**AC servo motor, 200 W, with built-in absolute encoder**

**Who needs it and why**
- Builders of small machines buy it from a drives brand, often to replace a failed motor. It must bolt on in place of any 60 mm motor and run on the brand's 200 V amplifiers.
- Volume: 60,000 a year.

**Output**
- 0.637 N m at 3000 rpm continuously, 1.91 N m peak, 5000 rpm top speed.
- Rotor inertia at most 0.15 × 10⁻⁴ kg m², for fast indexing.
- No side pull from the windings on the shaft.

**Position**
- 65,536 steps a turn, absolute at switch-on.
- Turns made with the supply off are counted on an external 3.6 V cell.

**Fit**
- Flange 60 mm square, four M5 screws on a 70 mm circle, pilot 50 h7 and 3 mm high.
- Plain shaft 14 h6, ending 30 mm before the face. A pulley with a 1 mm chamfer, pushed home, must run free.
- Straight access to the mounting screws from behind.
- At most 110 mm behind the face, and 50 mm above the axis over the cable outlets.
- At most 1.25 kg.
- Two short leads: a four-way power plug at 6.35 mm pitch, and a shielded six-way encoder plug in an IEEE 1394 shell.

**Loads and life**
- 245 N sideways, 25 mm before the face, with 74 N of thrust either way.
- Bearings last 20,000 h at 3000 rpm under both.
- A pull, push or twist on a lead must not reach the connections inside.

**Environment**
- Air up to 40 °C, mounted on a metal machine part.
- IP55, except where the shaft comes out.

**Service**
- A repair bench can replace the encoder without disturbing windings or bearings.

---

**What the shaft and the flange demand**

All stations are millimetres behind the mounting face. The side load acts at -25. If I put bearing centres at 6.5 and 61, the front bearing carries 245 × 86 / 54.5 = 387 N and the rear one 142 N. The front bearing should also take the thrust, so that heat moves the encoder end and not the pulley.

A 14 mm shaft needs a front bearing of 15 mm bore. A 6002, at about 5.7 kN, would last some 13,000 h with 387 N across it and 114 N along it (74 N plus a 40 N preload). A 6202, at 7.65 kN, sees an equivalent load of 433 N: (7650/433)³ = 5500 million turns, or about 30,000 h at 3000 rpm. So it is a 6202 in front, and a 6000 behind that floats against a 40 N wave washer. The front inner ring lies between a collar and a circlip. The outer ring is clamped between the bracket's shoulder and a screwed retainer.

Bending peaks at the front bearing: 245 × 31.5 = 7720 N mm on 15 mm gives 23 MPa. In the 14.3 mm circlip groove beside it, 22 MPa times a notch factor of 5 is 110, under half of C45's fatigue limit of about 250.

**How fat a rotor**

Torque goes with diameter squared times length. I choose a 25.4 mm rotor and a 28 mm stack. With 25.8 mm at mid-gap, 2T/(πD²L) is 22 kPa at rated torque and 65 kPa at peak, which a neodymium rotor in a potted stator should give. A 30 mm rotor could be 20 mm long, but its active part would grow from 0.084 to 0.117 × 10⁻⁴ kg m². With the rest of the shaft that makes 0.16, over the limit. Mine comes to 0.13, bearing rings included.

The core, 19.5 mm across, is turned as part of the shaft. One ring magnet, 2.7 mm thick, is glued on with 0.1 mm of flexible epoxy, because steel grows with heat and the brittle ring doesn't. At peak torque the glue sees 0.11 MPa. A 0.15 mm glass-fibre band keeps a cracked ring together: at 5000 rpm the loose magnet would pull 5 MPa in it, which bears hundreds. This leaves 0.4 mm of air gap.

**Teeth that don't pull sideways**

Nine teeth round eight poles would cog little, but the winding doesn't repeat round the bore. I estimate over 100 N of side pull at peak current. Twelve teeth repeat every quarter turn and cancel it; poles skewed by half a tooth deal with the cogging.

A one-piece stator leaves 1.6 mm between tooth tips, too little for a winding needle and two liner lips. So I divide it into twelve segments, each wound in the open with 72 turns of 0.45 mm wire. At 40 million laminations a year they are stamped, and they lock into stacks of 56 in the die. Moulded PBT insulators cap the stacks, and hot-formed PET liners cover the slots. A four-layer ring board joins the 24 coil ends in star, which saves hand wiring.

Four coils make a phase of 288 turns. I expect 0.33 N m/A, so 1.9 A at rated torque, which I raise to 2.1 A for friction and iron loss, and 20 V between lines per 1000 rpm: 100 V at top speed. The 200 V supply must also cover 12 V of resistive drop and an inductive one not yet worked out. A phase has 22.8 m of wire, about 3.4 Ω hot, so copper loss is 3 × 2.1² × 3.4 = 45 W. That heat has to reach the flange. I pot the stator in epoxy and shrink it into an aluminium frame, 54.08 mm in a 54.00 mm bore. At 160 °C the bore grows by 0.17 mm, so the stator slides in. A pin clocks it.

**Four housings in line**

I first consider flange and frame as one die-cast cup. Its 49 mm of frame would need about 1.3 mm of draft a side at 1.5°. The corner reliefs that let the M5 screws by leave only 1.9 mm of wall at their roots, so the draft has no room. An extruded 6063 frame has no draft, and its reliefs and screw ports come with the profile's length. The front bracket, rear bracket, retainer and encoder cover change section along the axis, so they are die-cast in A380 and turned where they fit. Spigots centre the brackets in the frame.

Four M3 × 55 screws tie the brackets together. Their heads must sink under the cover's seat, which leaves 1.3 mm of metal beneath them. At 0.6 N m each pulls about 1000 N, or 68 MPa under its head, and the frame's end backs the seat. A380 yields at about 160 MPa, so the seat holds and the bracket stays short.

**Sixteen bits on a 32 mm disc**

A Gray-code disc for 65,536 steps needs 16,384 lines on its finest track, 5.6 µm apart at 14.7 mm radius. That can't be read across a gap a workshop can set. Three tracks of 128, 127 and 120 lines do better: the phase between them names the line, and nine bits of interpolation within 128 lines give 65,536. The pitch is then 0.65 mm and the gap to the mask 0.6 mm.

Tolerances of shaft and housing would eat that gap, so the aluminium hub slides on the shaft's stub. A gauge on the encoder base sets it, and a set screw, reached through a window in the base, locks it. A ring magnet on the hub lets two low-power sensors count turns on the cell. The base is moulded in PPS, since it sits in the motor's heat.

**Two leads and the weather**

Each lead carries a crimped hexagon ring, shut in a pocket of its moulded outlet block. Flats take twist, ends take pull and push. The earth core lies in a loop, so it is the last to be strained.

The cover closes on a 1.5 mm O-ring squeezed to 1.2. The power gasket goes from 1.5 to 1.15 mm and the encoder gasket from 3.7 to 3.0. Sealant wets both ends of the frame.

**Putting it together**

The stator slides into the hot frame, then the front bracket goes on. The 26.2 mm bore lets the 26 mm rear bearing through, so the rotor enters from the front with both bearings pressed on, and the retainer closes it in. The power cores are soldered, the rear bracket is tied on, and the power block fixed. Base, hub, disc and board follow, then the cover and the encoder block. Last, direct current locks the rotor and the encoder stores its zero. For service the encoder comes out in reverse, behind the bearings, and its zero is taught again.

**Against the brief**

- Torque and speed: voltage isn't shown without the inductive drop; 0.637 and 1.91 N m are to be tested. Winding heat is the main doubt, as the PET liners hold it to 130 °C. The temperature at 45 W must be worked out, and if it is higher the liners need a better class.
- The brand's amplifiers: not shown; their encoder protocol must be obtained and matched.
- Inertia: met, 0.13 of the 0.15 × 10⁻⁴ kg m² allowed.
- Side pull: met by symmetry; real eccentricity is to be tested.
- Position: 65,536 steps met by count; accuracy and turn counting on the cell to be tested. Glass, solder, play and heat can take 0.4 of the 0.6 mm gap.
- Interfaces: sizes met, pulley clearance not yet sure. The shaft's shoulder, at -4.3, meets the pulley's 1 mm chamfer and stops its face at -3.4, which is 0.4 mm clear of the pilot. General tolerances can take 0.3 mm of that; whether end play takes the rest must be worked out. A shoulder 0.8 mm further back would clear only the retainer and its screw heads, and a pulley more than 47 mm across would touch the pilot. M5 cap heads clear the relief walls by 1.5 mm.
- Size: met, 96.5 of 110 mm behind the face and 41.7 of 50 mm above the axis over the outlet blocks. The encoder lead rises from the top, and its bend passes 50 mm. Whether that counts is still to be asked of the buyer; if so, the outlet must turn it sideways.
- Mass: met, 1.1 of 1.25 kg.
- Bearing life: fatigue met, about 30,000 h against 20,000; grease life near 100 °C must be worked out, the grease chosen for it, and tested.
- Leads: both plugs as asked; strain relief to be tested.
- 40 °C air: missed by the encoder's connectors; the rest is to be tested. I estimate 86 to 101 °C at the encoder board, so its parts need a grade of 105 °C or more. JST GH connectors are commonly listed only to 85 °C, so before release both pairs must give way to connectors of that higher grade. Whether these fit under the cover, and the lead's plug through its cable hole, has to be checked. So has the board's temperature, since 105 °C is only 4 °C above my estimate.
- IP55: to be tested. One power-block screw hole opens into the frame and relies on thread lock. At the shaft there is only a 0.3 mm gap, as the brief allows.
- Encoder service: met, as the rear bracket stays on.

The model doesn't yet have the one change due before release: it still has JST GH connectors in both pairs.

design.py (build123d, millimetres) builds the pieces and their assembly, and ends with product, the parts list, where each made piece names the folder of its shop programs. Its other words: bodies: what moves as one, the first standing still; joins: how the copies of a body hold; joints: a tree, each at 0 in the pose drawn; flexible: thin and springy; cables: drawn only; order: each copy with the way it comes from, and how far; show: about six seconds of the product at work; stands: false if it is held, hung or bolted down; mounted: what a wall, door or bench holds; in_place: wound, tied or threaded where it sits; yearly: how many are made in a year; spec: the ratings, loads, sizes and flows of such a product; drives: what moves each axis; tools: tool points with their payload; tolerances: datums, sizes and fits that matter, by piece. Part 1 of 2:

FILE: design.py
"""AC servo motor, 200 W, 60 mm flange, with a 16-bit absolute encoder.

Pieces on the axis are built along Z, which runs rearward from the mounting face, with Y up.
A name that ends in _Z is a station on that axis. The outlet blocks are built standing on their seats.
"""

import functools
import math

from build123d import *


# Mounting face of 60 mm servo motors: 4 x M5 on PCD 70, pilot 50 h7, shaft 14 h6 x 30
FLANGE = 60
FLANGE_T = 6
FLANGE_R = 5
BOLT_CIRCLE = 70
BOLT_HOLE = 5.5
PILOT_D = 50
PILOT_Z = -3
SHAFT_D = 14
TIP_Z = -30
STEP_Z = -4.3  # the shaft's shoulder stops a pulley with a 1 mm chamfer clear of the pilot
AXIS_HEIGHT = FLANGE / 2

# Body
RELIEF = 19  # from the axis to the walls of the corner reliefs
RELIEF_R = 5
EAR_R = 2.5
FRAME_Z = 11
BRACKET_Z = 60
COVER_Z = 64.5
END_Z = 96.5
PORT_R = 30  # circle of the tie and cover screws
TIE_ANGLE = 30
COVER_SCREW_ANGLE = 60
SPIGOT_PLAY = 0.01  # a close slip fit in the frame's bores
SPIGOT_L = 2
LEAD_IN = 0.3

# Castings and mouldings
STOCK = 0.4  # on machined faces
DRAFT = 1.5
CORE_DRAFT = 3.5
SHORT_DRAFT = 6  # on faces a few millimetres deep
MOULD_DRAFT = 1
MOULD_R = 0.4  # inside corners
CAST_R = 0.8
ROOT_R = 0.6  # at the foot of bosses that are turned afterwards

# Screws: thread: (pitch, tap drill, clearance hole)
THREADS = {2: (0.4, 1.6, 2.4), 2.5: (0.45, 2.05, 2.9), 3: (0.5, 2.5, 3.4)}
DRILL_POINT = 118

# Bearings: bore, outside, width
FRONT_BEARING = (15, 35, 11)  # 6202
REAR_BEARING = (10, 26, 8)  # 6000
FRONT_BEARING_Z = 1
REAR_BEARING_Z = 57
SHOULDER_Z = FRONT_BEARING_Z + FRONT_BEARING[2]
SHIM = (21.4, 25.8, 0.2)  # bore, outside, thickness
WAVE_WASHER = (21.4, 25.6, 0.3)
WAVE_HEIGHT = 1.4  # 2.5 free, 40 N as fitted
SPRING_Z = REAR_BEARING_Z + REAR_BEARING[2]
SPRING_FLOOR_Z = SPRING_Z + 2 * SHIM[2] + WAVE_HEIGHT
CIRCLIP_T = 1  # DIN 471 15 x 1
CIRCLIP_GROOVE_D = 14.3
CIRCLIP_GROOVE_W = 1.1

# Front bracket and bearing retainer
RECESS_D = 47.6
RECESS_Z = 3.2
SHOULDER_D = 31
POCKET_R = 22.4  # three cored pockets between hub and rim
POCKET_W = 4.6
POCKET_ANGLE = 94
POCKET_Z = 5.2
TIE_THREAD = (5.5, 7.5)  # tapped and drilled depth
TIE_LEAD = (2.5, 7.4)  # cored, then drilled: diameter, depth
FRONT_EAR_CORE = (4.4, 9)  # in the ears without a screw
RETAINER_THREAD = (5.5, 7)
RETAINER_SCREW_R = 21
RETAINER_D = 47.2
RETAINER_Z = -0.2
RETAINER_BACK_Z = 2.9  # stays off the recess floor, so that the screws clamp even the narrowest bearing
RETAINER_SPOT_D = 5.2  # clears the crown's fillet from under the screws' heads
RETAINER_SEAT_D = 35.06  # centres on the outer ring
CROWN_D = 37
CROWN_Z = -2.2
CROWN_R = 1.2
CROWN_T = 1.5
RETAINER_HOLE = 15.6

# Rear bracket
REAR_HUB_D = 31
REAR_HUB_Z = 56.5
REAR_POCKET_D = 49.4
REAR_POCKET_Z = 65.5
REAR_BOSS_Z = 63  # bosses for the encoder base's screws
REAR_HOLE = 11
TIE_HEAD = (6, 3.2)  # counterbore and its depth, which sinks the head below the cover's seat
O_RING = (49, 1.5)  # bore, cord
O_RING_ROOT_D = 50  # stretches it by 2%
O_RING_Z = 65.5
O_RING_GROOVE_W = 2
COVER_SEAT_D = 52.4  # squeezes the O-ring by a fifth
COVER_SPIGOT_D = 52.35
BASE_Z = 68.7
BASE_PILOT = (16, 1.5)  # diameter, height
PAD_W = 22  # level seat under the power block

# Encoder cover
COVER_DRAFT = 1
COVER_CORE_DRAFT = 2
COVER_END_T = 2
COVER_EDGE_R = 0.8
COVER_SEAT_Z = 69
EAR_CORE = (5, 15)  # diameter, depth
NOTCH_Z = 90
NOTCH_R = 3.3

# Stator: twelve teeth round eight poles repeat every quarter turn, so the winding doesn't pull the rotor sideways
STATOR_D = 54  # the frame's bore
SHRINK_FIT = 0.08
FRAME_STEP_D = 52.8  # the bore ahead of the shoulder that the stator stops on
FRAME_RELIEF = (54.4, 0.9)  # diameter and width of the undercut at that shoulder
FRONT_SPIGOT_D = FRAME_STEP_D - SPIGOT_PLAY
SPIGOT_D = STATOR_D - SPIGOT_PLAY
KEY_PIN = (2.5, 4)  # ISO 2338, through the frame's top into the back of a tooth
KEY_HOLE = 2.48
KEY_Z = 34  # under the label
KEYWAY = (2.6, 25.85)  # width, and its floor from the axis
BORE_D = 26.2  # lets the rear bearing through
TEETH = 12
FIRST_TOOTH = 60  # the first coils of W, V and U lie under the power block
STACK_Z = 19.5
LAMINATION_T = 0.5
LAMINATIONS = 56
STACK_L = LAMINATIONS * LAMINATION_T
STACK_END_Z = STACK_Z + STACK_L
TOOTH_W = 3.8
YOKE_X = 22.8  # from the axis to the yoke's flat inner face
TIP_X = 14.4  # where the tooth widens into its tip
TIP_W = 5.2
SLOT_R = 0.5
RIB_AT = 25.4
RIB_R = 0.6
GROOVE_R = 0.63
INTERLOCKS = ((15.2, 0), (21.8, 0))  # half-sheared pegs that lock each lamination into the next
INTERLOCK = (1.2, 0.25, 0.02)  # diameter, height, interference
PEG_X = 24.3
PEG_SLOT = (2.2, 1.1)  # short, since the tooth's flux passes its ends on the way to the yoke
LINER_T = 0.25
LINER_LAP = 1.5  # it stands so far past each end of the stack
LINER_LIP = 0.3  # and so far past the tooth's tip
LINER_LEG = 5.8
LINER_SCATTER = 0.15  # of its legs
PLINTH_H = LINER_LAP + 0.2  # the insulator's foot carries on the tooth's outline behind the liners
PLINTH_X = (13.4, 25.5)
PLINTH_W = 11.8
BRIDGE_T = 0.8  # covers the liners' ends
BRIDGE_R = 0.7
BRIDGE_H = PLINTH_H + BRIDGE_T
INNER_GUIDE = (1.2, 6.8, 4.4)  # thickness, width, height over the stack
OUTER_GUIDE = (2.2, 10.8, 5.5)
TERMINALS = ((23.5, -2.5), (23.5, 2.5))  # they keep the connection board's copper 2.5 off the frame
TERMINAL = (0.8, 6.4)  # diameter, length
TERMINAL_HOLE = 0.72
TERMINAL_FOOT = 1.3  # plastic between pin and stack
NOTCH_H = 4  # floor of the guide's notches, where the wire is wrapped on the pins
COIL_LAYERS = ((14.7, 1.35), (16, 1.8), (17.6, 2.2), (19.3, 2.65))  # where each step begins, and its build
COIL_END_X = 22.5
WIRE_D = 0.49  # over the enamel: six nested layers hold the 72 turns
POTTING_Z = 13.5
POTTING_NOSE_D = FRAME_STEP_D - 0.2
CONNECTION_Z = STACK_END_Z + OUTER_GUIDE[2]
CONNECTION_D = (28.6, 52.2)
CONNECTION_PEG = (2, 23.5, 255)  # cast on the potting, to clock the board: diameter, radius, angle
BOARD_T = 1.2
PEG_PLAY = 0.2
COIL_HOLE = 1.2
PHASE_PAD_R = 19.7
PHASE_HOLE = 1.1

# Rotor
COLLAR_D = 19
MAGNET_STOP = (21.4, 2)  # diameter, width; with the core's free end, it is where the rotor is balanced
CORE_D = 19.5  # the rotor's core is turned as part of the shaft
CORE_END_Z = STACK_END_Z + 1.5
NECK_D = 13
TAIL_D = 9.6
TAIL_Z = 66
STUB_D = 5.99
STUB_Z = 70
STUB_FLAT = (2.5, 5)  # from the axis, length; the poles are magnetised to it
SHAFT_END_Z = 79.5
UNDERCUT = (1.3, 0.2)  # width and depth at each ground shoulder
CENTRE_HOLE = 3
MAGNET_D = 25.1
BAND_T = 0.15
BOND = 0.05  # glue line of the band
MAGNET_BOND = 0.1  # elastic glue line: the steel core grows with heat, and the brittle ring doesn't

# Encoder
HUB_Z = 71
HUB_D = 13
HUB_BORE = 6
HUB_FLANGE = (19, 1.5)  # diameter, thickness
HUB_NOSE_D = 8.8  # leaves the disc room to be centred
HUB_SCREW_Z = 73.5  # its set screw bears on the stub's flat
HUB_SCREW_L = 4
HUB_END_Z = 80.2
DISC_Z = 77.5
DISC = (9, 32, 1)  # bore, outside, thickness
TRACKS = ((14.7, 0.8, 127), (13.2, 1.4, 128), (11.7, 0.8, 120))  # radius, slit length, lines
TRACK_R = TRACKS[1][0]
RING_MAGNET = (9, 14, 1.5)
WINDOW_STEP = 0.75  # in lines: the reticle's four windows on each track lie at 315, 225, 135 and 45 degrees of phase
OPTICAL_GAP = 0.6  # set by sliding the hub; glass, solder, gauge, end play and heat then take 0.4 of it at most
MASK = (4.6, 1.1)  # side, thickness
DETECTOR = (5, 0.9)
ENCODER_BOARD_Z = DISC_Z + DISC[2] + OPTICAL_GAP + MASK[1] + DETECTOR[1]
BASE_D = 45
BASE_T = 1.8
BASE_WALL = (1.5, 10)  # thickness, height
BASE_WINDOW = (5, 2.4)  # width and sill of the driver's way to the hub's screw
BASE_SCREW_R = 18.3
BASE_SCREW_ANGLES = (20, 160)  # uneven, so that the base fits one way
POST_R = 19.5
POST_D = 4.8
POST_SCREW_ANGLES = (45, 225)
POST_PEGS = ((135, 2), (315, 1.4))  # angle, diameter
LAMP_Z = 71.6
LAMP_PITCH = 2.54
SOCKET_Y = 16.5
LAMP_SOCKET_Y = -17.8
SOCKET = (4.5, 4.25, 4.05)  # JST GH: length beyond its row of ways, width, height
SOCKET_PITCH = 1.25
MATED_H = 7.3
WIRE_RUN_R = BASE_D / 2 + 1.1  # between the base and the cover's wall

# Power outlet
POWER_CABLE_D = 7
POWER_BLOCK = (21, 20, 11.7)
POWER_BLOCK_Z = 54.5
POWER_SHOULDER = (6, 9.2)  # half the width of the top, height of the sides
POWER_ROOF_FALL = 2
POWER_SCREWS = ((-8.2, -7.7), (8.2, 7.7))
POWER_SCREW_SEAT = 6.5
POWER_NOTCH = 4.5
POWER_COLUMN = 5.8
POWER_CABLE_H = 5.5
LEAD_PLAY = 0.3  # of the leads in their blocks
POWER_RING = (6.2, 8, 4)  # as crimped: bore, across flats, length
POWER_RING_Y = -8  # from the middle of the block
RING_PLAY = 0.1  # of the crimp rings in their pockets
RING_R = 0.8  # their corners
BUSH_Y = POWER_RING_Y + POWER_RING[2]
BUSH_L = 2
BUSH_W = 9.4
JACKET_END = BUSH_Y + BUSH_L
SADDLE_W = 8.9  # squeezes the bush's wall by a fifth
SADDLE_WALL = 1.6
SADDLE_BACK = (5.2, 1.2)  # stops jacket and bush, and lets the cores by: width of its arch, thickness
BLOCK_WALL = 1.5
GASKET_T = 1.5
GASKET_GAP = 1.15
GASKET_WINDOW = ((-7.5, -1.4), (3.9, 5.4))  # round the wires and the earth tag
BLOCK_DRAFT = 3
WIRE_HOLE = 4.4
WIRE_HOLE_AT = (1, 1.3)  # from the middle of the block
SLEEVE = (3.7, 4.36, 3.4)  # bore, outside, length
EARTH_AT = (-4.85, 2.1)  # from the middle of the block
EARTH_ANGLE = 50
TAG_T = 0.3
LOCK_WASHER_T = 0.6
BLOCK_THREAD = (4.5, 5.7)

# Encoder outlet
ENCODER_CABLE_D = 6
ENCODER_CABLE_Z = 72.5
ENCODER_CABLE_HOLE = 7.4  # lets the board's plug through, but not the crimp ring
ENCODER_RING = (5.3, 7.6, 4)  # as crimped: bore, across flats, length
ENCODER_BLOCK = (18, 15, 9)
ENCODER_BLOCK_R = 1.8
ENCODER_SEAT_PLAY = 0.6  # clears what is left of the block's gate
ENCODER_BLOCK_SHIFT = 1.5  # its middle lies behind the cable
ENCODER_SEAT_Y = 29.4  # levelled in the cover's drafted top
ENCODER_SCREWS = ((-6.8, 5.3), (6.8, 5.3))
ENCODER_SCREW_SEAT = 5.2
ENCODER_THREAD = (3.5, 4.2)  # blind, since these holes lie outside the gasket
COVER_RIB = (4, 23.4)  # under each of them: width, distance from the axis
ENCODER_POCKET_R = 2.3
GROMMET = (5.4, 9, 3.7)  # bore, outside and height, all free
GROMMET_SEAT_H = 3
GROMMET_BOSS = (11.2, 10)

LABEL = (33, 22, 0.15)
LABEL_Z = 26.5
POWER_PLUG_AT = (-105, -58, 4.5)
ENCODER_PLUG_AT = (109, 22, 6)

UP = (Align.CENTER, Align.CENTER, Align.MIN)
DOWN = (Align.CENTER, Align.CENTER, Align.MAX)


def polar(radius, angle):
    return radius * math.cos(math.radians(angle)), radius * math.sin(math.radians(angle))


def slope(angle):
    return math.tan(math.radians(angle))


TIE_SCREWS = [polar(PORT_R, TIE_ANGLE + 90 * k) for k in range(4)]
COVER_SCREWS = [polar(PORT_R, COVER_SCREW_ANGLE + 90 * k) for k in range(4)]
FLANGE_HOLES = [polar(BOLT_CIRCLE / 2, 45 + 90 * k) for k in range(4)]
RETAINER_SCREWS = [polar(RETAINER_SCREW_R, 90 + 120 * k) for k in range(3)]
BASE_SCREWS = [polar(BASE_SCREW_R, angle) for angle in BASE_SCREW_ANGLES]
BOARD_SCREWS = [polar(POST_R, angle) for angle in POST_SCREW_ANGLES]
TOOTH_ANGLES = [FIRST_TOOTH + 360 / TEETH * k for k in range(TEETH)]
COIL_LEAD_R = math.hypot(*TERMINALS[1])
COIL_LEAD_ANGLE = math.degrees(math.atan2(*TERMINALS[1][::-1]))
# The order U, V, W turns the shaft forward: counterclockwise, seen from the load
PHASE_ANGLES = {phase: angle - COIL_LEAD_ANGLE for phase, angle in zip("UVW", reversed(TOOTH_ANGLES[:3]))}


def top_face(station, height=AXIS_HEIGHT):
    """The seat of an outlet block: X across, Y rearward, Z up."""
    return Plane((0, height, station), x_dir=(-1, 0, 0), z_dir=(0, 1, 0))


POWER_SEAT = top_face(POWER_BLOCK_Z)
ENCODER_SEAT = top_face(ENCODER_CABLE_Z, ENCODER_SEAT_Y)


def section(*points):
    """Half the section of a round feature, from corners (diameter, z) or (diameter, z, corner radius)."""
    with BuildSketch(Plane.XZ) as half:
        Polygon(*[(d / 2, z) for d, z, *_ in points], align=None)
        for d, z, radius in (point for point in points if len(point) == 3):
            fillet(half.vertices().sort_by_distance((d / 2, z))[0], radius)
    return half.sketch


def body_outline(z):
    """The square with four relieved corners, which leave room for the mounting bolts."""
    with BuildSketch(Plane.XY.offset(z)) as outline:
        Rectangle(FLANGE, 2 * RELIEF)
        Rectangle(2 * RELIEF, FLANGE)
        corners = outline.vertices().sort_by_distance((0, 0))
        fillet(corners[:4], RELIEF_R)
        fillet(outline.vertices().sort_by_distance((0, 0))[-8:], EAR_R)
    return outline.sketch


def drafted_body(start, end, angle):
    """A cast length of the body, full size at start."""
    with BuildPart() as body:
        extrude(body_outline(start), amount=end - start)
        sides = body.faces().filter_by(lambda face: abs(face.normal_at().Z) < 0.5)
        draft(sides, Plane.XY.offset(start), math.copysign(angle, end - start))
    return body.part


def boss(d, root, end):
    """Half the section of a cast boss, d across at its end, with a fillet where it stands on the face at root."""
    foot, sunk = d + 2 * abs(end - root) * slope(SHORT_DRAFT), root + math.copysign(0.2, root - end)
    return section((0, end), (d, end), (foot, root, ROOT_R), (foot + 2 * ROOT_R, root), (foot + 2 * ROOT_R, sunk), (0, sunk))


def tapped_hole(thread, tapped, drilled):
    """A blind tapped hole that goes down from z = 0."""
    core = THREADS[thread][1]
    point = drilled + core / 2 / slope(DRILL_POINT / 2)
    with BuildPart() as hole:
        revolve(section((0, 0), (thread, 0), (thread, -tapped), (core, -tapped), (core, -drilled), (0, -point)), Axis.Z)
    return hole.part


def ring(bore, outside, thickness):
    with BuildPart() as part:
        Cylinder(outside / 2, thickness, align=UP)
        Hole(bore / 2)
    return part.part


# ---- Housing ----


def front_bracket_casting():
    face, rear = -STOCK, FRAME_Z + SPIGOT_L + STOCK
    nose, floor, shoulder = PILOT_Z - STOCK, RECESS_Z - STOCK, SHOULDER_Z - STOCK
    bore = FRONT_BEARING[1] - 2 * STOCK
    with BuildPart() as casting:
        with BuildSketch() as square:
            RectangleRounded(FLANGE, FLANGE, FLANGE_R)
        extrude(amount=FLANGE_T, taper=DRAFT)
        fillet(casting.edges().group_by(Axis.Z)[-1], CAST_R)
        extrude(square.sketch, amount=face, taper=SHORT_DRAFT)
        add(drafted_body(0, FRAME_Z + STOCK, DRAFT))
        revolve(boss(FRONT_SPIGOT_D + 2 * STOCK, FRAME_Z + STOCK, rear), Axis.Z)
        revolve(boss(PILOT_D + 2 * STOCK, face, nose), Axis.Z)
        # the stepped core of recess and bearing bore
        revolve(section((0, nose), (RECESS_D - 2 * STOCK, nose), (RECESS_D - 4 * STOCK, floor, CAST_R), (bore, floor, CAST_R),
                        (bore - 2 * (shoulder - floor) * slope(CORE_DRAFT), shoulder, CAST_R), (SHOULDER_D - 2 * STOCK, shoulder),
                        (SHOULDER_D - 3.5 * STOCK, rear), (0, rear)), Axis.Z, mode=Mode.SUBTRACT)
        with BuildSketch(Plane.XY.offset(rear)):
            for middle in (30, 150, 270):
                with BuildLine(mode=Mode.PRIVATE) as arc:
                    CenterArc((0, 0), POCKET_R, middle - POCKET_ANGLE / 2, POCKET_ANGLE)
                SlotArc(arc.wire(), POCKET_W)
        extrude(amount=POCKET_Z - rear, taper=CORE_DRAFT, mode=Mode.SUBTRACT)
        fillet(casting.edges().filter_by_position(Axis.Z, POCKET_Z - 0.01, POCKET_Z + 0.01), CAST_R)
        for ears, (d, depth) in ((COVER_SCREWS, FRONT_EAR_CORE), (TIE_SCREWS, TIE_LEAD)):
            with BuildSketch(Plane.XY.offset(FRAME_Z + STOCK)):
                with Locations(*ears):
                    Circle(d / 2)
            extrude(amount=-depth, taper=CORE_DRAFT, mode=Mode.SUBTRACT)
    return casting.part


# Turned outlines, as corners (diameter, z)
FRONT_FACE = [(1.5 * FLANGE, 0), (PILOT_D, 0), (PILOT_D, PILOT_Z + LEAD_IN), (PILOT_D - 2 * LEAD_IN, PILOT_Z)]
FRONT_BORE = [(RECESS_D, PILOT_Z), (RECESS_D, RECESS_Z), (FRONT_BEARING[1] + 2 * LEAD_IN, RECESS_Z), (FRONT_BEARING[1], RECESS_Z + LEAD_IN),
              (FRONT_BEARING[1], SHOULDER_Z), (SHOULDER_D, SHOULDER_Z), (SHOULDER_D, FRAME_Z + SPIGOT_L)]
FRONT_SPIGOT = [(FRONT_SPIGOT_D - 2 * LEAD_IN, FRAME_Z + SPIGOT_L), (FRONT_SPIGOT_D, FRAME_Z + SPIGOT_L - LEAD_IN), (FRONT_SPIGOT_D, FRAME_Z),
                (1.5 * FLANGE, FRAME_Z)]


def make_front_bracket():
    with BuildPart() as bracket:
        add(front_bracket_casting())
        revolve(section(*FRONT_FACE, *FRONT_BORE, *FRONT_SPIGOT), Axis.Z, mode=Mode.INTERSECT)
        with Locations(*FLANGE_HOLES):
            Hole(BOLT_HOLE / 2)
        with Locations(*[Location((x, y, RECESS_Z), (180, 0, 0)) for x, y in RETAINER_SCREWS]):
            add(tapped_hole(2.5, *RETAINER_THREAD), mode=Mode.SUBTRACT)
        with Locations(*[(x, y, FRAME_Z) for x, y in TIE_SCREWS]):
            add(tapped_hole(3, *TIE_THREAD), mode=Mode.SUBTRACT)
    return bracket.part


def bearing_retainer_casting():
    back, seat, inside = RETAINER_BACK_Z + STOCK, FRONT_BEARING_Z + STOCK, CROWN_Z + CROWN_T
    lean = 2 * slope(SHORT_DRAFT)
    with BuildPart() as casting:
        revolve(section((RETAINER_HOLE - 3 * STOCK, CROWN_Z), (CROWN_D - lean * (RETAINER_Z - CROWN_Z), CROWN_Z, CROWN_R), (CROWN_D, RETAINER_Z, CAST_R),
                        (RETAINER_D - lean * (back - RETAINER_Z), RETAINER_Z), (RETAINER_D, back), (RETAINER_SEAT_D - 2 * STOCK, back),
                        (RETAINER_SEAT_D - 3 * STOCK, seat), (SHOULDER_D, seat), (SHOULDER_D - 2 * STOCK, inside, CAST_R),
                        (RETAINER_HOLE - 2 * STOCK, inside)), Axis.Z)
        with BuildSketch(Plane.XY.offset(RETAINER_Z)):
            with Locations(*RETAINER_SCREWS):
                Circle(RETAINER_SPOT_D / 2)
        extrude(amount=CROWN_Z - RETAINER_Z, taper=-CORE_DRAFT, mode=Mode.SUBTRACT)
    return casting.part


RETAINER_SEAT = [(RETAINER_SEAT_D + 2 * LEAD_IN, RETAINER_BACK_Z), (RETAINER_SEAT_D, RETAINER_BACK_Z - LEAD_IN),
                 (RETAINER_SEAT_D, FRONT_BEARING_Z), (RETAINER_HOLE, FRONT_BEARING_Z), (RETAINER_HOLE, PILOT_Z)]


def make_bearing_retainer():
    with BuildPart() as retainer:
        add(bearing_retainer_casting())
        revolve(section((FLANGE, PILOT_Z), (FLANGE, RETAINER_BACK_Z), *RETAINER_SEAT), Axis.Z, mode=Mode.INTERSECT)
        with Locations(*RETAINER_SCREWS):
            Hole(THREADS[2.5][2] / 2)
    return retainer.part


FRAME_BORE = [(STATOR_D + 2 * LEAD_IN, BRACKET_Z), (STATOR_D, BRACKET_Z - LEAD_IN), (STATOR_D, STACK_Z), (FRAME_STEP_D, STACK_Z), (FRAME_STEP_D, FRAME_Z)]


def make_frame():
    with BuildPart() as frame:
        extrude(body_outline(FRAME_Z), amount=BRACKET_Z - FRAME_Z)
        revolve(section((0, BRACKET_Z), *FRAME_BORE, (0, FRAME_Z)), Axis.Z, mode=Mode.SUBTRACT)
        chamfer(frame.edges().group_by(Axis.Z)[0].filter_by(GeomType.CIRCLE).sort_by(SortBy.RADIUS)[-1], LEAD_IN)
        with Locations((0, 0, STACK_Z)):
            Cylinder(FRAME_RELIEF[0] / 2, FRAME_RELIEF[1], align=UP, mode=Mode.SUBTRACT)
        with Locations(*TIE_SCREWS, *COVER_SCREWS):  # eight ports, so that the profile lies any way round
            Hole(THREADS[3][2] / 2)
        with BuildSketch(POWER_SEAT):
            with Locations(WIRE_HOLE_AT):
                Circle(WIRE_HOLE / 2)
            with Locations(POWER_SCREWS[0]):  # its screw's thread lock seals this hole
                Circle(2 / 2)
            with Locations(EARTH_AT):
                Circle(2.5 / 2)
            with Locations((0, KEY_Z - POWER_BLOCK_Z)):
                Circle(KEY_HOLE / 2)
        extrude(amount=-AXIS_HEIGHT / 2, mode=Mode.SUBTRACT)
    return frame.part


def rear_bracket_casting():
    front, rear = BRACKET_Z - STOCK, BASE_Z + STOCK
    rim, hub, pilot = BRACKET_Z - SPIGOT_L - STOCK, REAR_HUB_Z - STOCK, BASE_Z + BASE_PILOT[1] + STOCK
    bore, floor = REAR_BEARING[1] - 2 * STOCK, SPRING_FLOOR_Z - STOCK
    lean = 2 * slope(CORE_DRAFT)
    with BuildPart() as casting:
        add(drafted_body(BRACKET_Z, COVER_Z + STOCK, DRAFT))
        add(drafted_body(BRACKET_Z, front, SHORT_DRAFT))
        with BuildSketch(Plane.XY.offset(BRACKET_Z)) as pad:
            with Locations((0, AXIS_HEIGHT - 1)):
                Rectangle(PAD_W, 2 + 2 * STOCK)
        extrude(amount=COVER_Z + STOCK - BRACKET_Z, taper=DRAFT)
        extrude(pad.sketch, amount=-STOCK, taper=SHORT_DRAFT)
        revolve(boss(SPIGOT_D + 2 * STOCK, front, rim), Axis.Z)
        revolve(boss(COVER_SPIGOT_D + 2 * STOCK, COVER_Z + STOCK, rear), Axis.Z)
        revolve(boss(BASE_PILOT[0] + 2 * STOCK, rear, pilot), Axis.Z)
        revolve(section((0, hub), (REAR_HUB_D, hub, CAST_R), (REAR_HUB_D + lean * (rim - hub), rim), (0, rim)), Axis.Z)
        revolve(section((0, hub), (bore, hub), (bore - lean * (floor - hub), floor, CAST_R), (REAR_HOLE - 2 * STOCK, floor),
                        (REAR_HOLE - 4.5 * STOCK, pilot), (0, pilot)), Axis.Z, mode=Mode.SUBTRACT)
        revolve(section((REAR_HUB_D + lean * (rim - hub), rim), (REAR_HUB_D + lean * (REAR_POCKET_Z - hub), REAR_POCKET_Z, CAST_R),
                        (REAR_POCKET_D - lean * (REAR_POCKET_Z - rim), REAR_POCKET_Z, CAST_R), (REAR_POCKET_D, rim)), Axis.Z, mode=Mode.SUBTRACT)
        with BuildSketch(Plane.XY.offset(REAR_POCKET_Z + 1)):
            with Locations(*BASE_SCREWS):
                Circle(3.2)
        extrude(amount=REAR_BOSS_Z - REAR_POCKET_Z - 1, taper=SHORT_DRAFT)
    return casting.part


REAR_SPIGOT = [(1.5 * FLANGE, BRACKET_Z), (SPIGOT_D, BRACKET_Z), (SPIGOT_D, BRACKET_Z - SPIGOT_L + LEAD_IN), (SPIGOT_D - 2 * LEAD_IN, BRACKET_Z - SPIGOT_L)]
REAR_HUB = [(REAR_HUB_D + 8, BRACKET_Z - SPIGOT_L), (REAR_HUB_D + 8, REAR_HUB_Z)]
REAR_BORE = [(REAR_BEARING[1] + 2 * LEAD_IN, REAR_HUB_Z), (REAR_BEARING[1], REAR_HUB_Z + LEAD_IN), (REAR_BEARING[1], SPRING_FLOOR_Z),
             (REAR_HOLE, SPRING_FLOOR_Z), (REAR_HOLE, BASE_Z + BASE_PILOT[1])]
REAR_STEPS = [(BASE_PILOT[0] - 2 * LEAD_IN, BASE_Z + BASE_PILOT[1]), (BASE_PILOT[0], BASE_Z + BASE_PILOT[1] - LEAD_IN), (BASE_PILOT[0], BASE_Z),
              (COVER_SPIGOT_D - 2 * LEAD_IN, BASE_Z), (COVER_SPIGOT_D, BASE_Z - LEAD_IN), (COVER_SPIGOT_D, COVER_Z), (1.5 * FLANGE, COVER_Z)]


def make_rear_bracket():
    with BuildPart() as bracket:
        add(rear_bracket_casting())
        revolve(section(*REAR_SPIGOT, *REAR_HUB, *REAR_BORE, *REAR_STEPS), Axis.Z, mode=Mode.INTERSECT)
        with Locations((0, 0, O_RING_Z)):
            add(ring(O_RING_ROOT_D, FLANGE, O_RING_GROOVE_W), mode=Mode.SUBTRACT)
        split(bisect_by=POWER_SEAT, keep=Keep.BOTTOM)
        with Locations(*[(x, y, COVER_Z) for x, y in TIE_SCREWS]):
            CounterBoreHole(THREADS[3][2] / 2, TIE_HEAD[0] / 2, TIE_HEAD[1])
        with Locations(*COVER_SCREWS):
            Hole(3 / 2, END_Z)
        with Locations(*BASE_SCREWS):
            Hole(2 / 2, END_Z)
        with Locations(POWER_SEAT * Pos(*POWER_SCREWS[1])):
            add(tapped_hole(2, *BLOCK_THREAD), mode=Mode.SUBTRACT)
    return bracket.part


def encoder_cover_casting():
    mouth, floor = COVER_Z - STOCK, END_Z - COVER_END_T
    bore, rib = COVER_SEAT_D - STOCK, ENCODER_CABLE_Z + ENCODER_SCREWS[0][1] - 2.5
    with BuildPart() as casting:
        add(drafted_body(COVER_Z, END_Z, COVER_DRAFT))
        fillet(casting.edges().group_by(Axis.Z)[-1], COVER_EDGE_R)
        add(drafted_body(COVER_Z, mouth, SHORT_DRAFT))
        revolve(section((0, mouth), (bore, mouth), (bore - 2 * (floor - mouth) * slope(COVER_CORE_DRAFT), floor, 2 * CAST_R), (0, floor)),
                Axis.Z, mode=Mode.SUBTRACT)
        with BuildSketch(Plane.XY.offset(rib)):
            with Locations(*[(x, COVER_RIB[1]) for x, _ in ENCODER_SCREWS]):
                RectangleRounded(COVER_RIB[0], COVER_RIB[0], 1, align=(Align.CENTER, Align.MIN))
        extrude(amount=floor + 0.5 - rib, taper=-COVER_CORE_DRAFT)
        with BuildSketch(Plane.XY.offset(mouth)):
            with Locations(*TIE_SCREWS, *COVER_SCREWS):
                Circle(EAR_CORE[0] / 2)
        extrude(amount=EAR_CORE[1], taper=COVER_CORE_DRAFT + 0.5, mode=Mode.SUBTRACT)
        # a pinwheel of four notches for the screw heads
        with BuildSketch(Plane.XY.offset(NOTCH_Z)):
            with PolarLocations(0, 4):
                with Locations((COVER_SCREWS[0][0] - NOTCH_R, COVER_SCREWS[0][1] - NOTCH_R)):
                    RectangleRounded(15, 15, NOTCH_R, align=Align.MIN)
        extrude(amount=END_Z - NOTCH_Z, taper=-CORE_DRAFT, mode=Mode.SUBTRACT)
    return casting.part


COVER_SEAT = [(COVER_SEAT_D + 1, COVER_Z), (COVER_SEAT_D, COVER_Z + 0.9), (COVER_SEAT_D, COVER_SEAT_Z), (COVER_SEAT_D - 2, COVER_SEAT_Z + 0.4)]


def encoder_block_outline(grow=0):
    with BuildSketch() as outline:
        with Locations((0, ENCODER_BLOCK_SHIFT)):
            RectangleRounded(ENCODER_BLOCK[0] + 2 * grow, ENCODER_BLOCK[1] + 2 * grow, ENCODER_BLOCK_R + grow)
    return outline.sketch


def make_encoder_cover():
    with BuildPart() as cover:
        add(encoder_cover_casting())
        split(bisect_by=Plane.XY.offset(COVER_Z))
        revolve(section((0, COVER_Z), *COVER_SEAT, (0, COVER_SEAT[-1][1])), Axis.Z, mode=Mode.SUBTRACT)
        with Locations(*COVER_SCREWS):
            Hole(THREADS[3][2] / 2, END_Z)
        with BuildSketch(ENCODER_SEAT):
            add(encoder_block_outline(ENCODER_SEAT_PLAY))
        extrude(amount=1, mode=Mode.SUBTRACT)
        with BuildSketch(ENCODER_SEAT):
            Circle(ENCODER_CABLE_HOLE / 2)
        extrude(amount=-AXIS_HEIGHT / 2, mode=Mode.SUBTRACT)
        with Locations(*[ENCODER_SEAT * Pos(x, y) for x, y in ENCODER_SCREWS]):
            add(tapped_hole(2, *ENCODER_THREAD), mode=Mode.SUBTRACT)
    return cover.part


def make_rating_label():
    with BuildPart() as label:
        with BuildSketch():
            RectangleRounded(LABEL[0], LABEL[1], 1)
        extrude(amount=LABEL[2])
    return label.part


# ---- Stator: a segment is built with its tooth along X ----

TIP_EDGE_X = TIP_X - (TIP_W - TOOTH_W) / 2  # the tip widens at 45 degrees


def segment_outline():
    half = 180 / TEETH
    side = [(BORE_D / 3, TIP_W / 2), (TIP_EDGE_X, TIP_W / 2), (TIP_X, TOOTH_W / 2), (YOKE_X, TOOTH_W / 2),
            (YOKE_X, YOKE_X * slope(half)), polar(STATOR_D, half)]
    with BuildSketch() as outline:
        Polygon(*[(x, -y) for x, y in side], *side[::-1], align=None)
        fillet([v for v in outline.vertices() if math.isclose(abs(v.Y), TOOTH_W / 2)], SLOT_R)
        Circle((STATOR_D + SHRINK_FIT) / 2, mode=Mode.INTERSECT)
        Circle(BORE_D / 2, mode=Mode.SUBTRACT)
        with Locations((KEYWAY[1], 0)):
            RectangleRounded(KEYWAY[0], KEYWAY[0], 0.25, align=(Align.MIN, Align.CENTER), mode=Mode.SUBTRACT)
    return outline.sketch


def make_stator_lamination():
    d, height, tight = INTERLOCK
    with BuildPart() as lamination:
        with BuildSketch():
            add(segment_outline())
            with Locations(polar(RIB_AT, 180 / TEETH)):
                Circle(RIB_R)
            with Locations(polar(RIB_AT, -180 / TEETH)):
                Circle(GROOVE_R, mode=Mode.SUBTRACT)
            with Locations((PEG_X, 0)):
                SlotOverall(*PEG_SLOT, rotation=90, mode=Mode.SUBTRACT)
        extrude(amount=LAMINATION_T)
        with Locations(*INTERLOCKS):
            Cylinder((d + tight) / 2, LAMINATION_T + height, align=UP)
            Cylinder(d / 2, height, align=UP, mode=Mode.SUBTRACT)
    return lamination.part


# The liner's middle line: over the tooth's tip, along its flank, under the yoke
LINER_PATH = [(TIP_EDGE_X + LINER_T / 2 * slope(22.5) - LINER_LIP, (TIP_W + LINER_T) / 2 + LINER_LIP),
              (TIP_X + LINER_T / 2 * slope(22.5), (TOOTH_W + LINER_T) / 2),
              (YOKE_X - LINER_T / 2, (TOOTH_W + LINER_T) / 2), (YOKE_X - LINER_T / 2, LINER_LEG)]
LINER_L = STACK_L + 2 * LINER_LAP


def liner_strip(run_on, length):
    """The liner's section along the middle of the stack, with both legs longer by run_on."""
    tip, near, far, yoke = LINER_PATH
    with BuildPart() as strip:
        with BuildSketch(Plane.XY.offset(STACK_L / 2)):
            with BuildLine():
                FilletPolyline((tip[0] - run_on, tip[1] + run_on), near, far, (yoke[0], yoke[1] + run_on), radius=SLOT_R - LINER_T / 2)
            trace(line_width=LINER_T)
        extrude(amount=length / 2, both=True)
    return strip.part


@functools.cache
def make_slot_liner():
    return liner_strip(0, LINER_L)


BOBBIN_W = TOOTH_W + 2 * LINER_T
COIL_X = COIL_LAYERS[0][0]


@functools.cache
def insulator_body():
    """Plinth, bridge and the two coil guides, on the stack's end face."""
    with BuildPart() as body:
        with BuildSketch():
            add(segment_outline())
            with Locations((PLINTH_X[0], 0)):
                Rectangle(PLINTH_X[1] - PLINTH_X[0], PLINTH_W, align=(Align.MIN, Align.CENTER), mode=Mode.INTERSECT)
        extrude(amount=PLINTH_H)
        with BuildSketch(Plane.YZ.offset(COIL_X - 0.5)) as bridge:
            with Locations((0, PLINTH_H)):
                Rectangle(BOBBIN_W, BRIDGE_T, align=(Align.CENTER, Align.MIN))
            fillet(bridge.vertices().group_by(Axis.Y)[-1], BRIDGE_R)
        extrude(amount=COIL_END_X - COIL_X + 1)
        for x, (thickness, width, height) in ((COIL_X - INNER_GUIDE[0], INNER_GUIDE), (COIL_END_X, OUTER_GUIDE)):
            with BuildSketch(Plane.XY.offset(PLINTH_H)):
                with Locations((x, 0)):
                    Rectangle(thickness, width, align=(Align.MIN, Align.CENTER))
            extrude(amount=height - PLINTH_H, taper=MOULD_DRAFT)
        with BuildSketch(Plane.YZ.offset(COIL_END_X)):  # the wire reaches its pins through these notches
            with Locations(*[(y, OUTER_GUIDE[2]) for _, y in TERMINALS]):
                Trapezoid(2.4, OUTER_GUIDE[2] - NOTCH_H, 84, rotation=180, align=(Align.CENTER, Align.MIN))
        extrude(amount=OUTER_GUIDE[0], mode=Mode.SUBTRACT)
    return body.part


@functools.cache
def make_tooth_insulator():
    with BuildPart() as insulator:
        add(insulator_body())
        with Locations(*[(x, y, TERMINAL_FOOT) for x, y in TERMINALS]):
            Cylinder(TERMINAL_HOLE / 2, NOTCH_H, align=UP, mode=Mode.SUBTRACT)
        with Locations(*INTERLOCKS):  # room for the last lamination's pegs
            Cylinder(INTERLOCK[0] / 2 + 0.2, INTERLOCK[1] + 0.15, align=UP, mode=Mode.SUBTRACT)
        with BuildSketch():
            with Locations((PEG_X, 0)):
                SlotOverall(PEG_SLOT[0] - 0.1, PEG_SLOT[1] - 0.1, rotation=90)
        extrude(amount=-1.4, taper=MOULD_DRAFT)
    return insulator.part


def pin(d, length, tip, lead):
    """A pin with a lead-in at each end."""
    with BuildPart() as part:
        revolve(section((0, 0), (tip, 0), (d, lead), (d, length - lead), (tip, length), (0, length)), Axis.Z)
    return part.part


def make_terminal_pin():
    """Its barbs are not drawn."""
    return pin(*TERMINAL, 0.3, 0.5)


def make_key_pin():
    return pin(*KEY_PIN, 2, 0.25)


@functools.cache
def make_coil():
    length = STACK_L + 2 * BRIDGE_H
    with BuildPart() as coil:
        for x, build in COIL_LAYERS:
            with BuildSketch(Plane.YZ.offset(x)):
                with Locations((0, STACK_L / 2)):
                    RectangleRounded(BOBBIN_W + 2 * build, length + 2 * build, BRIDGE_R + build)
                    RectangleRounded(BOBBIN_W, length, BRIDGE_R, mode=Mode.SUBTRACT)
            extrude(amount=COIL_END_X - x)
        with Locations(*[(x, y, STACK_L + NOTCH_H) for x, y in TERMINALS]):  # the winder wraps each end twice round its pin
            Box(2, WIRE_D, WIRE_D, align=(Align.MAX, Align.CENTER, Align.MIN))
            Cylinder(TERMINAL[0] / 2 + WIRE_D, 2 * WIRE_D, align=UP)
            Cylinder(TERMINAL[0] / 2 + 0.02, 2 * WIRE_D, align=UP, mode=Mode.SUBTRACT)
    return coil.part


# Where the pieces of a segment lie, from the front of its stack
TURNED_OVER = Rot(180, 0, 0)
LINER_PLACES = (Location(), Pos(0, 0, STACK_L) * TURNED_OVER)
INSULATOR_PLACES = (TURNED_OVER, Pos(0, 0, STACK_L))
TERMINAL_PLACES = [Pos(x, y, STACK_L + TERMINAL_FOOT) for x, y in TERMINALS]
SEGMENT_PLACES = [Pos(0, 0, STACK_Z) * Rot(0, 0, angle) for angle in TOOTH_ANGLES]


def make_stator_potting():
    """Cast under vacuum in a closed mould, on a mandrel of the bore's size, before the stator meets its frame."""
    outside = STATOR_D + SHRINK_FIT
    with BuildPart() as segment:
        extrude(segment_outline(), STACK_L, dir=(0, 0, 1))
        add([place * liner_strip(LINER_SCATTER, STACK_L + 2 * PLINTH_H) for place in LINER_PLACES])
        add([place * insulator_body() for place in INSULATOR_PLACES])
        add(make_coil())
        with Locations(*TERMINAL_PLACES):
            Cylinder(TERMINAL[0] / 2 + 0.03, TERMINAL[1], align=UP)
    with BuildPart() as potting:
        revolve(section((BORE_D, POTTING_Z), (POTTING_NOSE_D - 2 * LEAD_IN, POTTING_Z), (POTTING_NOSE_D, POTTING_Z + LEAD_IN), (POTTING_NOSE_D, STACK_Z),
                        (outside, STACK_Z), (outside, CONNECTION_Z), (BORE_D, CONNECTION_Z)), Axis.Z)
        with Locations((0, KEYWAY[1] - 0.1, POTTING_Z)):  # the mould keeps one keyway open, so the stator enters one way round
            Box(KEYWAY[0] + 0.4, KEYWAY[0], STACK_END_Z - POTTING_Z, align=(Align.CENTER, Align.MIN, Align.MIN), mode=Mode.SUBTRACT)
        with BuildSketch(Plane.XY.offset(CONNECTION_Z)):
            with Locations(polar(*CONNECTION_PEG[1:])):
                Circle(CONNECTION_PEG[0] / 2)
        extrude(amount=2 * BOARD_T, taper=CORE_DRAFT)
        with Locations(*SEGMENT_PLACES):
            add(segment.part, mode=Mode.SUBTRACT)
    return potting.solids().sort_by(SortBy.VOLUME)[-1]


def make_connection_board():
    with BuildPart() as board:
        add(ring(*CONNECTION_D, BOARD_T))
        with Locations(*[polar(COIL_LEAD_R, angle + side * COIL_LEAD_ANGLE) for angle in TOOTH_ANGLES for side in (-1, 1)]):
            Hole(COIL_HOLE / 2)
        with Locations(*[polar(PHASE_PAD_R, angle) for angle in PHASE_ANGLES.values()]):
            Hole(PHASE_HOLE / 2)
        with Locations(polar(*CONNECTION_PEG[1:])):
            Hole((CONNECTION_PEG[0] + PEG_PLAY) / 2)
    return board.part


# ---- Rotor ----

MAGNET_STOP_Z = STACK_Z - MAGNET_STOP[1]
# The steps of the shaft from tip to encoder: diameter, from, to
SHAFT_STEPS = {
    "end": (SHAFT_D, TIP_Z, STEP_Z),
    "front journal": (FRONT_BEARING[0], STEP_Z, SHOULDER_Z),
    "collar": (COLLAR_D, SHOULDER_Z, MAGNET_STOP_Z),
    "magnet stop": (MAGNET_STOP[0], MAGNET_STOP_Z, STACK_Z),
    "core": (CORE_D, STACK_Z, CORE_END_Z),
    "neck": (NECK_D, CORE_END_Z, REAR_BEARING_Z),
    "rear journal": (REAR_BEARING[0], REAR_BEARING_Z, TAIL_Z),
    "tail": (TAIL_D, TAIL_Z, STUB_Z),
    "stub": (STUB_D, STUB_Z, SHAFT_END_Z),
}
SHAFT_CHAMFERS = {"end": 0.5, "front journal": 0.4, "magnet stop": 0.2, "rear journal": 0.2}
# Grooves: root diameter, from, width
SHAFT_GROOVES = {
    "circlip": (CIRCLIP_GROOVE_D, FRONT_BEARING_Z - CIRCLIP_GROOVE_W, CIRCLIP_GROOVE_W),
    "front journal": (FRONT_BEARING[0] - 2 * UNDERCUT[1], SHOULDER_Z - UNDERCUT[0], UNDERCUT[0]),
    "core": (CORE_D - 2 * UNDERCUT[1], STACK_Z, UNDERCUT[0]),
    "rear journal": (REAR_BEARING[0] - 2 * UNDERCUT[1], REAR_BEARING_Z, UNDERCUT[0]),
}


def shaft_outline(stock=()):
    """Corners (diameter, z) from tip to encoder; stock gives the steps that are left larger, and by how much."""
    corners = []
    for name, (d, start, end) in SHAFT_STEPS.items():
        more = dict(stock).get(name, 0)
        edge = SHAFT_CHAMFERS.get(name, LEAD_IN)
        corners += [(d - 2 * edge, start), (d + more, start + edge + more / 2)] if start <= MAGNET_STOP_Z else [(d + more, start)]
        corners += [(d + more, end - edge - more / 2), (d - 2 * edge, end)] if start >= MAGNET_STOP_Z else [(d + more, end)]
    return list(dict.fromkeys((round(d, 3), round(z, 3)) for d, z in corners))


def make_shaft():
    centre = CENTRE_HOLE / 2 / slope(30)
    with BuildPart() as shaft:
        revolve(section((0, TIP_Z + centre), (CENTRE_HOLE, TIP_Z), *shaft_outline(), (CENTRE_HOLE, SHAFT_END_Z), (0, SHAFT_END_Z - centre)), Axis.Z)
        for root, z, width in SHAFT_GROOVES.values():
            with Locations((0, 0, z)):
                add(ring(root, MAGNET_D, width), mode=Mode.SUBTRACT)
        with Locations((STUB_FLAT[0], 0, HUB_SCREW_Z)):
            Box(STUB_D, STUB_D, STUB_FLAT[1], align=(Align.MIN, Align.CENTER, Align.CENTER), mode=Mode.SUBTRACT)
    return shaft.part


def make_rotor_magnet():
    """One ring, centred on the core by beads in its glue and stopped by the shoulder. Its eight poles are skewed by half a tooth, against cogging."""
    with BuildPart() as magnet:
        add(ring(CORE_D + 2 * MAGNET_BOND, MAGNET_D, STACK_L))
        chamfer(magnet.edges().filter_by(GeomType.CIRCLE).group_by(SortBy.RADIUS)[0], 0.2)
    return magnet.part


def make_magnet_band():
    return ring(MAGNET_D + BOND, MAGNET_D + 2 * BAND_T, STACK_L)


def ball_track(bore, outside, width, play=0):
    with BuildPart() as track:
        with Locations((0, 0, width / 2)):
            Torus((bore + outside) / 4, 0.15 * (outside - bore) + play)
    return track.part


def make_bearing_inner_ring(bore, outside, width):
    with BuildPart() as inner:
        add(ring(bore, bore + 0.32 * (outside - bore), width))
        chamfer(inner.edges().filter_by(GeomType.CIRCLE).group_by(SortBy.RADIUS)[0], LEAD_IN)
        add(ball_track(bore, outside, width, 0.02), mode=Mode.SUBTRACT)
    return inner.part


def make_bearing_outer_ring(bore, outside, width):
    """With its row of balls, and its seals, which lie below the ring's faces."""
    seal, land = bore + 0.32 * (outside - bore) + 0.1, outside - 0.27 * (outside - bore)
    with BuildPart() as outer:
        revolve(section((seal, 0.3), (land, 0.3), (land, 0), (outside, 0, 0.5), (outside, width, 0.5),
                        (land, width), (land, width - 0.3), (seal, width - 0.3)), Axis.Z)
        add(ball_track(bore, outside, width))
    return outer.part


def make_circlip():
    inner, lug, back, gap, eye = CIRCLIP_GROOVE_D / 2, 3.6, 2.2, 3.3, 1.7  # DIN 471
    across = gap / 2 + eye
    with BuildPart() as clip:
        with BuildSketch() as flat:
            with Locations((0, 0.2 * back)):
                Circle(inner + 0.8 * back)
            with Locations((-across, -0.6 * inner), (across, -0.6 * inner)):
                Rectangle(2 * eye, inner + lug, align=(Align.CENTER, Align.MAX))
            Circle(inner + lug, mode=Mode.INTERSECT)
            Circle(inner, mode=Mode.SUBTRACT)
            Rectangle(gap, inner + 2 * lug, align=(Align.CENTER, Align.MAX), mode=Mode.SUBTRACT)
            fillet(flat.vertices(), 0.15 * back)
            down = math.sqrt((inner + lug - eye) ** 2 - across**2)
            with Locations((-across, -down), (across, -down)):
                Circle(eye / 2, mode=Mode.SUBTRACT)
        extrude(amount=CIRCLIP_T)
    return clip.part


def make_wave_washer():
    bore, outside, thickness = WAVE_WASHER
    wave = (WAVE_HEIGHT - thickness) / 2
    rims = [Edge.make_spline([(*polar(d / 2, a), wave + wave * math.cos(math.radians(3 * a))) for a in range(0, 360, 10)], periodic=True)
            for d in (bore, outside)]
    with BuildPart() as washer:
        extrude(Face.make_surface_from_curves(*rims), amount=thickness, dir=(0, 0, 1))
    return washer.part


def make_shim():
    return ring(*SHIM)


def make_o_ring():
    """Drawn stretched into its groove."""
    with BuildPart() as o_ring:
        Torus((O_RING_ROOT_D + O_RING[1]) / 2, O_RING[1] / 2)
    return o_ring.part


# ---- Encoder ----

HUB_FRONT = [(HUB_D - 2 * LEAD_IN, HUB_Z), (HUB_D, HUB_Z + LEAD_IN), (HUB_D, DISC_Z - HUB_FLANGE[1]), (HUB_FLANGE[0], DISC_Z - HUB_FLANGE[1])]
HUB_REAR = [(HUB_FLANGE[0], DISC_Z), (HUB_NOSE_D, DISC_Z), (HUB_NOSE_D, HUB_END_Z - LEAD_IN), (HUB_NOSE_D - 2 * LEAD_IN, HUB_END_Z)]
HUB_SOCKET = [(HUB_BORE, HUB_END_Z), (HUB_BORE, HUB_Z + LEAD_IN), (HUB_BORE + 2 * LEAD_IN, HUB_Z)]


def make_encoder_hub():
    """It slides on the shaft's stub until its set screw is tight."""
    with BuildPart() as hub:
        revolve(section(*HUB_FRONT, *HUB_REAR, *HUB_SOCKET), Axis.Z)
        with BuildSketch(Plane.YZ):
            with Locations((0, HUB_SCREW_Z)):
                Circle(3 / 2)
        extrude(amount=HUB_D, mode=Mode.SUBTRACT)
    return hub.part

def make_code_disc():
    """Glass, with three nonius tracks etched into the chrome of its rear face."""
    slits = [Rot(0, 0, 360 / lines * k) * Pos(radius, 0, DISC[2]) * Rectangle(length, math.pi * radius / lines)
             for radius, length, lines in TRACKS for k in range(lines)]
    with BuildPart() as disc:
        add(ring(*DISC))
        extrude([slit.face() for slit in slits], amount=-0.05, mode=Mode.SUBTRACT)
    return disc.part


def make_ring_magnet():
    return ring(*RING_MAGNET)


LAMP_FLANGE = (5.4, 0.4)  # TO-46 can
LAMP_D = 4.7  # its beam covers all three tracks
LAMP_H = 4.5
LAMP_SLOT_W = 3.7
LAMP_TUBE = (8.2, 6)  # diameter, height
LAMP_SEAT_H = LAMP_Z + LAMP_FLANGE[1] - BASE_Z
POST_H = ENCODER_BOARD_Z - BASE_Z
POST_PILOT = (1.85, 6)  # diameter and depth of the screws' holes
PEGS = [polar(POST_R, angle) for angle, _ in POST_PEGS]


def encoder_base_core():
    """What is hollowed from the front: the posts, the lamp's seat, and the way out for its wires."""
    with BuildPart() as core:
        for places, d, depth in ((BOARD_SCREWS, 2.5, POST_H - POST_PILOT[1] - 1.2), (PEGS, 2.5, POST_H - 3),
                                 ([(0, -TRACK_R)], LAMP_FLANGE[0] + 0.4, LAMP_SEAT_H), ([(0, -TRACK_R)], LAMP_D + 0.3, LAMP_TUBE[1])):
            with BuildSketch():
                with Locations(*places):
                    Circle(d / 2)
            extrude(amount=depth, taper=MOULD_DRAFT)
        with BuildSketch():
            with Locations((0, -TRACK_R)):
                Rectangle(LAMP_SLOT_W, WIRE_RUN_R - TRACK_R, align=(Align.CENTER, Align.MAX))
        extrude(amount=BASE_T + 0.6, taper=CORE_DRAFT)
    return core.part


def moulded_post(d, height):
    """A drafted post on the base's floor, with a fillet at its root."""
    foot = d + 2.2 * MOULD_R
    with BuildPart() as post:
        revolve(section((0, BASE_T / 2), (foot, BASE_T / 2), (foot, BASE_T), (d, BASE_T, MOULD_R),
                        (d - 2 * (height - BASE_T) * slope(MOULD_DRAFT), height), (0, height)), Axis.Z)
    return post.part


def make_encoder_base():
    wall, height = BASE_WALL
    lean = 2 * height * slope(MOULD_DRAFT)
    with BuildPart() as base:
        revolve(section((BASE_PILOT[0] + 0.1, BASE_T), (BASE_PILOT[0] + 0.1, 0), (BASE_D, 0), (BASE_D - lean, height), (BASE_D - 2 * wall, height),
                        (BASE_D - 2 * wall - lean, BASE_T, MOULD_R)), Axis.Z)
        with BuildSketch(Plane.XY.offset(BASE_WINDOW[1])):
            with Locations((BASE_D / 2 - wall / 2, 0)):
                Rectangle(2.5 * wall, BASE_WINDOW[0])
        extrude(amount=height, taper=-CORE_DRAFT, mode=Mode.SUBTRACT)
        with Locations(*BOARD_SCREWS, *PEGS):
            add(moulded_post(POST_D, POST_H))
        with Locations((0, -TRACK_R)):
            add(moulded_post(*LAMP_TUBE))
        with BuildSketch(Plane.XY.offset(POST_H)):
            for peg, (_, d) in zip(PEGS, POST_PEGS):
                with Locations(peg):
                    Circle(d / 2)
        extrude(amount=BOARD_T + 0.3, taper=MOULD_DRAFT)
        with BuildSketch(Plane.XY.offset(POST_H)):
            with Locations(*BOARD_SCREWS):
                Circle(POST_PILOT[0] / 2)
        extrude(amount=-POST_PILOT[1], taper=MOULD_DRAFT / 2, mode=Mode.SUBTRACT)
        add(encoder_base_core(), mode=Mode.SUBTRACT)
        with Locations(*BASE_SCREWS):
            Hole(THREADS[2][2] / 2, BASE_T)
    return base.part


def make_encoder_lamp():
    with BuildPart() as lamp:
        revolve(section((0, 0), (LAMP_FLANGE[0], 0), LAMP_FLANGE, (LAMP_D, LAMP_FLANGE[1]), (LAMP_D, LAMP_H, 1), (0, LAMP_H)), Axis.Z)
        with GridLocations(LAMP_PITCH, 0, 2, 1):
            Box(0.45, 0.45, 2, align=DOWN)
    return lamp.part


def make_slit_mask():
    """Four radial windows a track, Opposite phases are subtracted, so the lamp's drift cancels."""
    with BuildPart() as mask:
        Box(MASK[0], MASK[0], MASK[1], align=UP)
        for radius, length, lines in TRACKS:
            step = WINDOW_STEP * 360 / lines
            with Locations((0, TRACK_R)):
                with PolarLocations(radius, 4, start_angle=270 - 1.5 * step, angular_range=4 * step):
                    Box(length - 0.4, math.pi * radius / lines, 0.05, align=UP, mode=Mode.SUBTRACT)
    return mask.part


def make_photodiode_array():
    with BuildPart() as detector:
        Box(DETECTOR[0], DETECTOR[0], DETECTOR[1], align=UP)
    return detector.part


def make_encoder_board():
    with BuildPart() as board:
        Cylinder(BASE_D / 2, BOARD_T, align=UP)
        with Locations(*BOARD_SCREWS):
            Hole(THREADS[2][2] / 2)
        for angle, d in POST_PEGS:
            with Locations(polar(POST_R, angle)):
                Hole((d + PEG_PLAY) / 2)
    return board.part


def socket_length(ways):
    return SOCKET[0] + (ways - 1) * SOCKET_PITCH


def socket_mouth(ways, grow=0):
    """The keyed outline of a plug."""
    with BuildSketch(Plane.XY.offset(1)) as mouth:
        Rectangle(socket_length(ways) - 2 + grow, SOCKET[1] - 1.6 + grow)
        with Locations((0, -SOCKET[1] / 2 + 0.8)):
            Rectangle(3, 0.8)
    return mouth.sketch


def make_board_socket(ways):
    with BuildPart() as socket:
        Box(socket_length(ways), *SOCKET[1:], align=UP)
        extrude(socket_mouth(ways), amount=SOCKET[2], mode=Mode.SUBTRACT)
    return socket.part


def make_board_plug(ways):
    with BuildPart() as plug:
        extrude(socket_mouth(ways, 0.04), amount=MATED_H - 1)
        with Locations((0, 0, MATED_H)):
            with GridLocations(SOCKET_PITCH, 0, ways, 1):
                Hole(0.45, 2)
    return plug.part


# ---- Cable outlets ----


def power_corners(size, radius):
    """Squares that reach so far into the two corners where the power block's screws stand."""
    with BuildSketch() as squares:
        with Locations(*[(math.copysign(POWER_BLOCK[0] / 2, x), math.copysign(POWER_BLOCK[1] / 2, y)) for x, y in POWER_SCREWS]):
            RectangleRounded(2 * size, 2 * size, radius)
    return squares.sketch


def power_room():
    with BuildSketch() as room:
        RectangleRounded(POWER_BLOCK[0] - 2 * BLOCK_WALL, POWER_BLOCK[1] - 2 * BLOCK_WALL, 1)
        add(power_corners(POWER_COLUMN, 2), mode=Mode.SUBTRACT)
    return room.sketch


def power_roof(inset):
    """All that lies under the block's roof, which has sloped shoulders and falls to the rear."""
    (top, side), half, height = POWER_SHOULDER, POWER_BLOCK[0] / 2, POWER_BLOCK[2]
    drop = (height - side) / (half - top)
    top -= inset * 0.27
    ridge, eaves = height - inset, height - inset - (2 * half - top) * drop
    with BuildPart() as roof:
        with BuildSketch(Plane.XZ.offset(POWER_BLOCK[1] / 2)):
            Polygon((-2 * half, -1), (2 * half, -1), (2 * half, eaves), (top, ridge), (-top, ridge), (-2 * half, eaves), align=None)
        extrude(amount=2 * POWER_BLOCK[1], dir=(0, 1, -slope(POWER_ROOF_FALL)))
    return roof.part


def lead_arch(width, floor, y):
    """An arch round the power lead, at y from the middle of the block."""
    with BuildSketch(Plane.XZ.offset(-y)) as arch:
        with BuildLine():
            foot = width / 2 + (POWER_CABLE_H - floor) * slope(MOULD_DRAFT)
            Polyline((-width / 2, POWER_CABLE_H), (-foot, floor), (foot, floor), (width / 2, POWER_CABLE_H))
            ThreePointArc((width / 2, POWER_CABLE_H), (0, POWER_CABLE_H + width / 2), (-width / 2, POWER_CABLE_H))
        make_face()
    return arch.sketch


def power_block_blank():
    """The block's outside, before it is hollowed."""
    width, length, height = POWER_BLOCK
    with BuildPart() as blank:
        with BuildSketch(Plane.XY.offset(GASKET_GAP)) as plan:
            RectangleRounded(width, length, 1)
        extrude(amount=height, taper=BLOCK_DRAFT)
        add(power_roof(0), mode=Mode.INTERSECT)
        with BuildSketch(Plane.XY.offset(GASKET_GAP)):  # two feet limit the gasket's squeeze
            add(plan.sketch_local)
            add(power_corners(POWER_NOTCH - 0.2, 1.5), mode=Mode.INTERSECT)
        extrude(amount=-GASKET_GAP, taper=MOULD_DRAFT)
        with BuildSketch(Plane.XY.offset(POWER_SCREW_SEAT)):
            add(power_corners(POWER_NOTCH, 2))
        extrude(amount=height, taper=-MOULD_DRAFT, mode=Mode.SUBTRACT)
    return blank.part
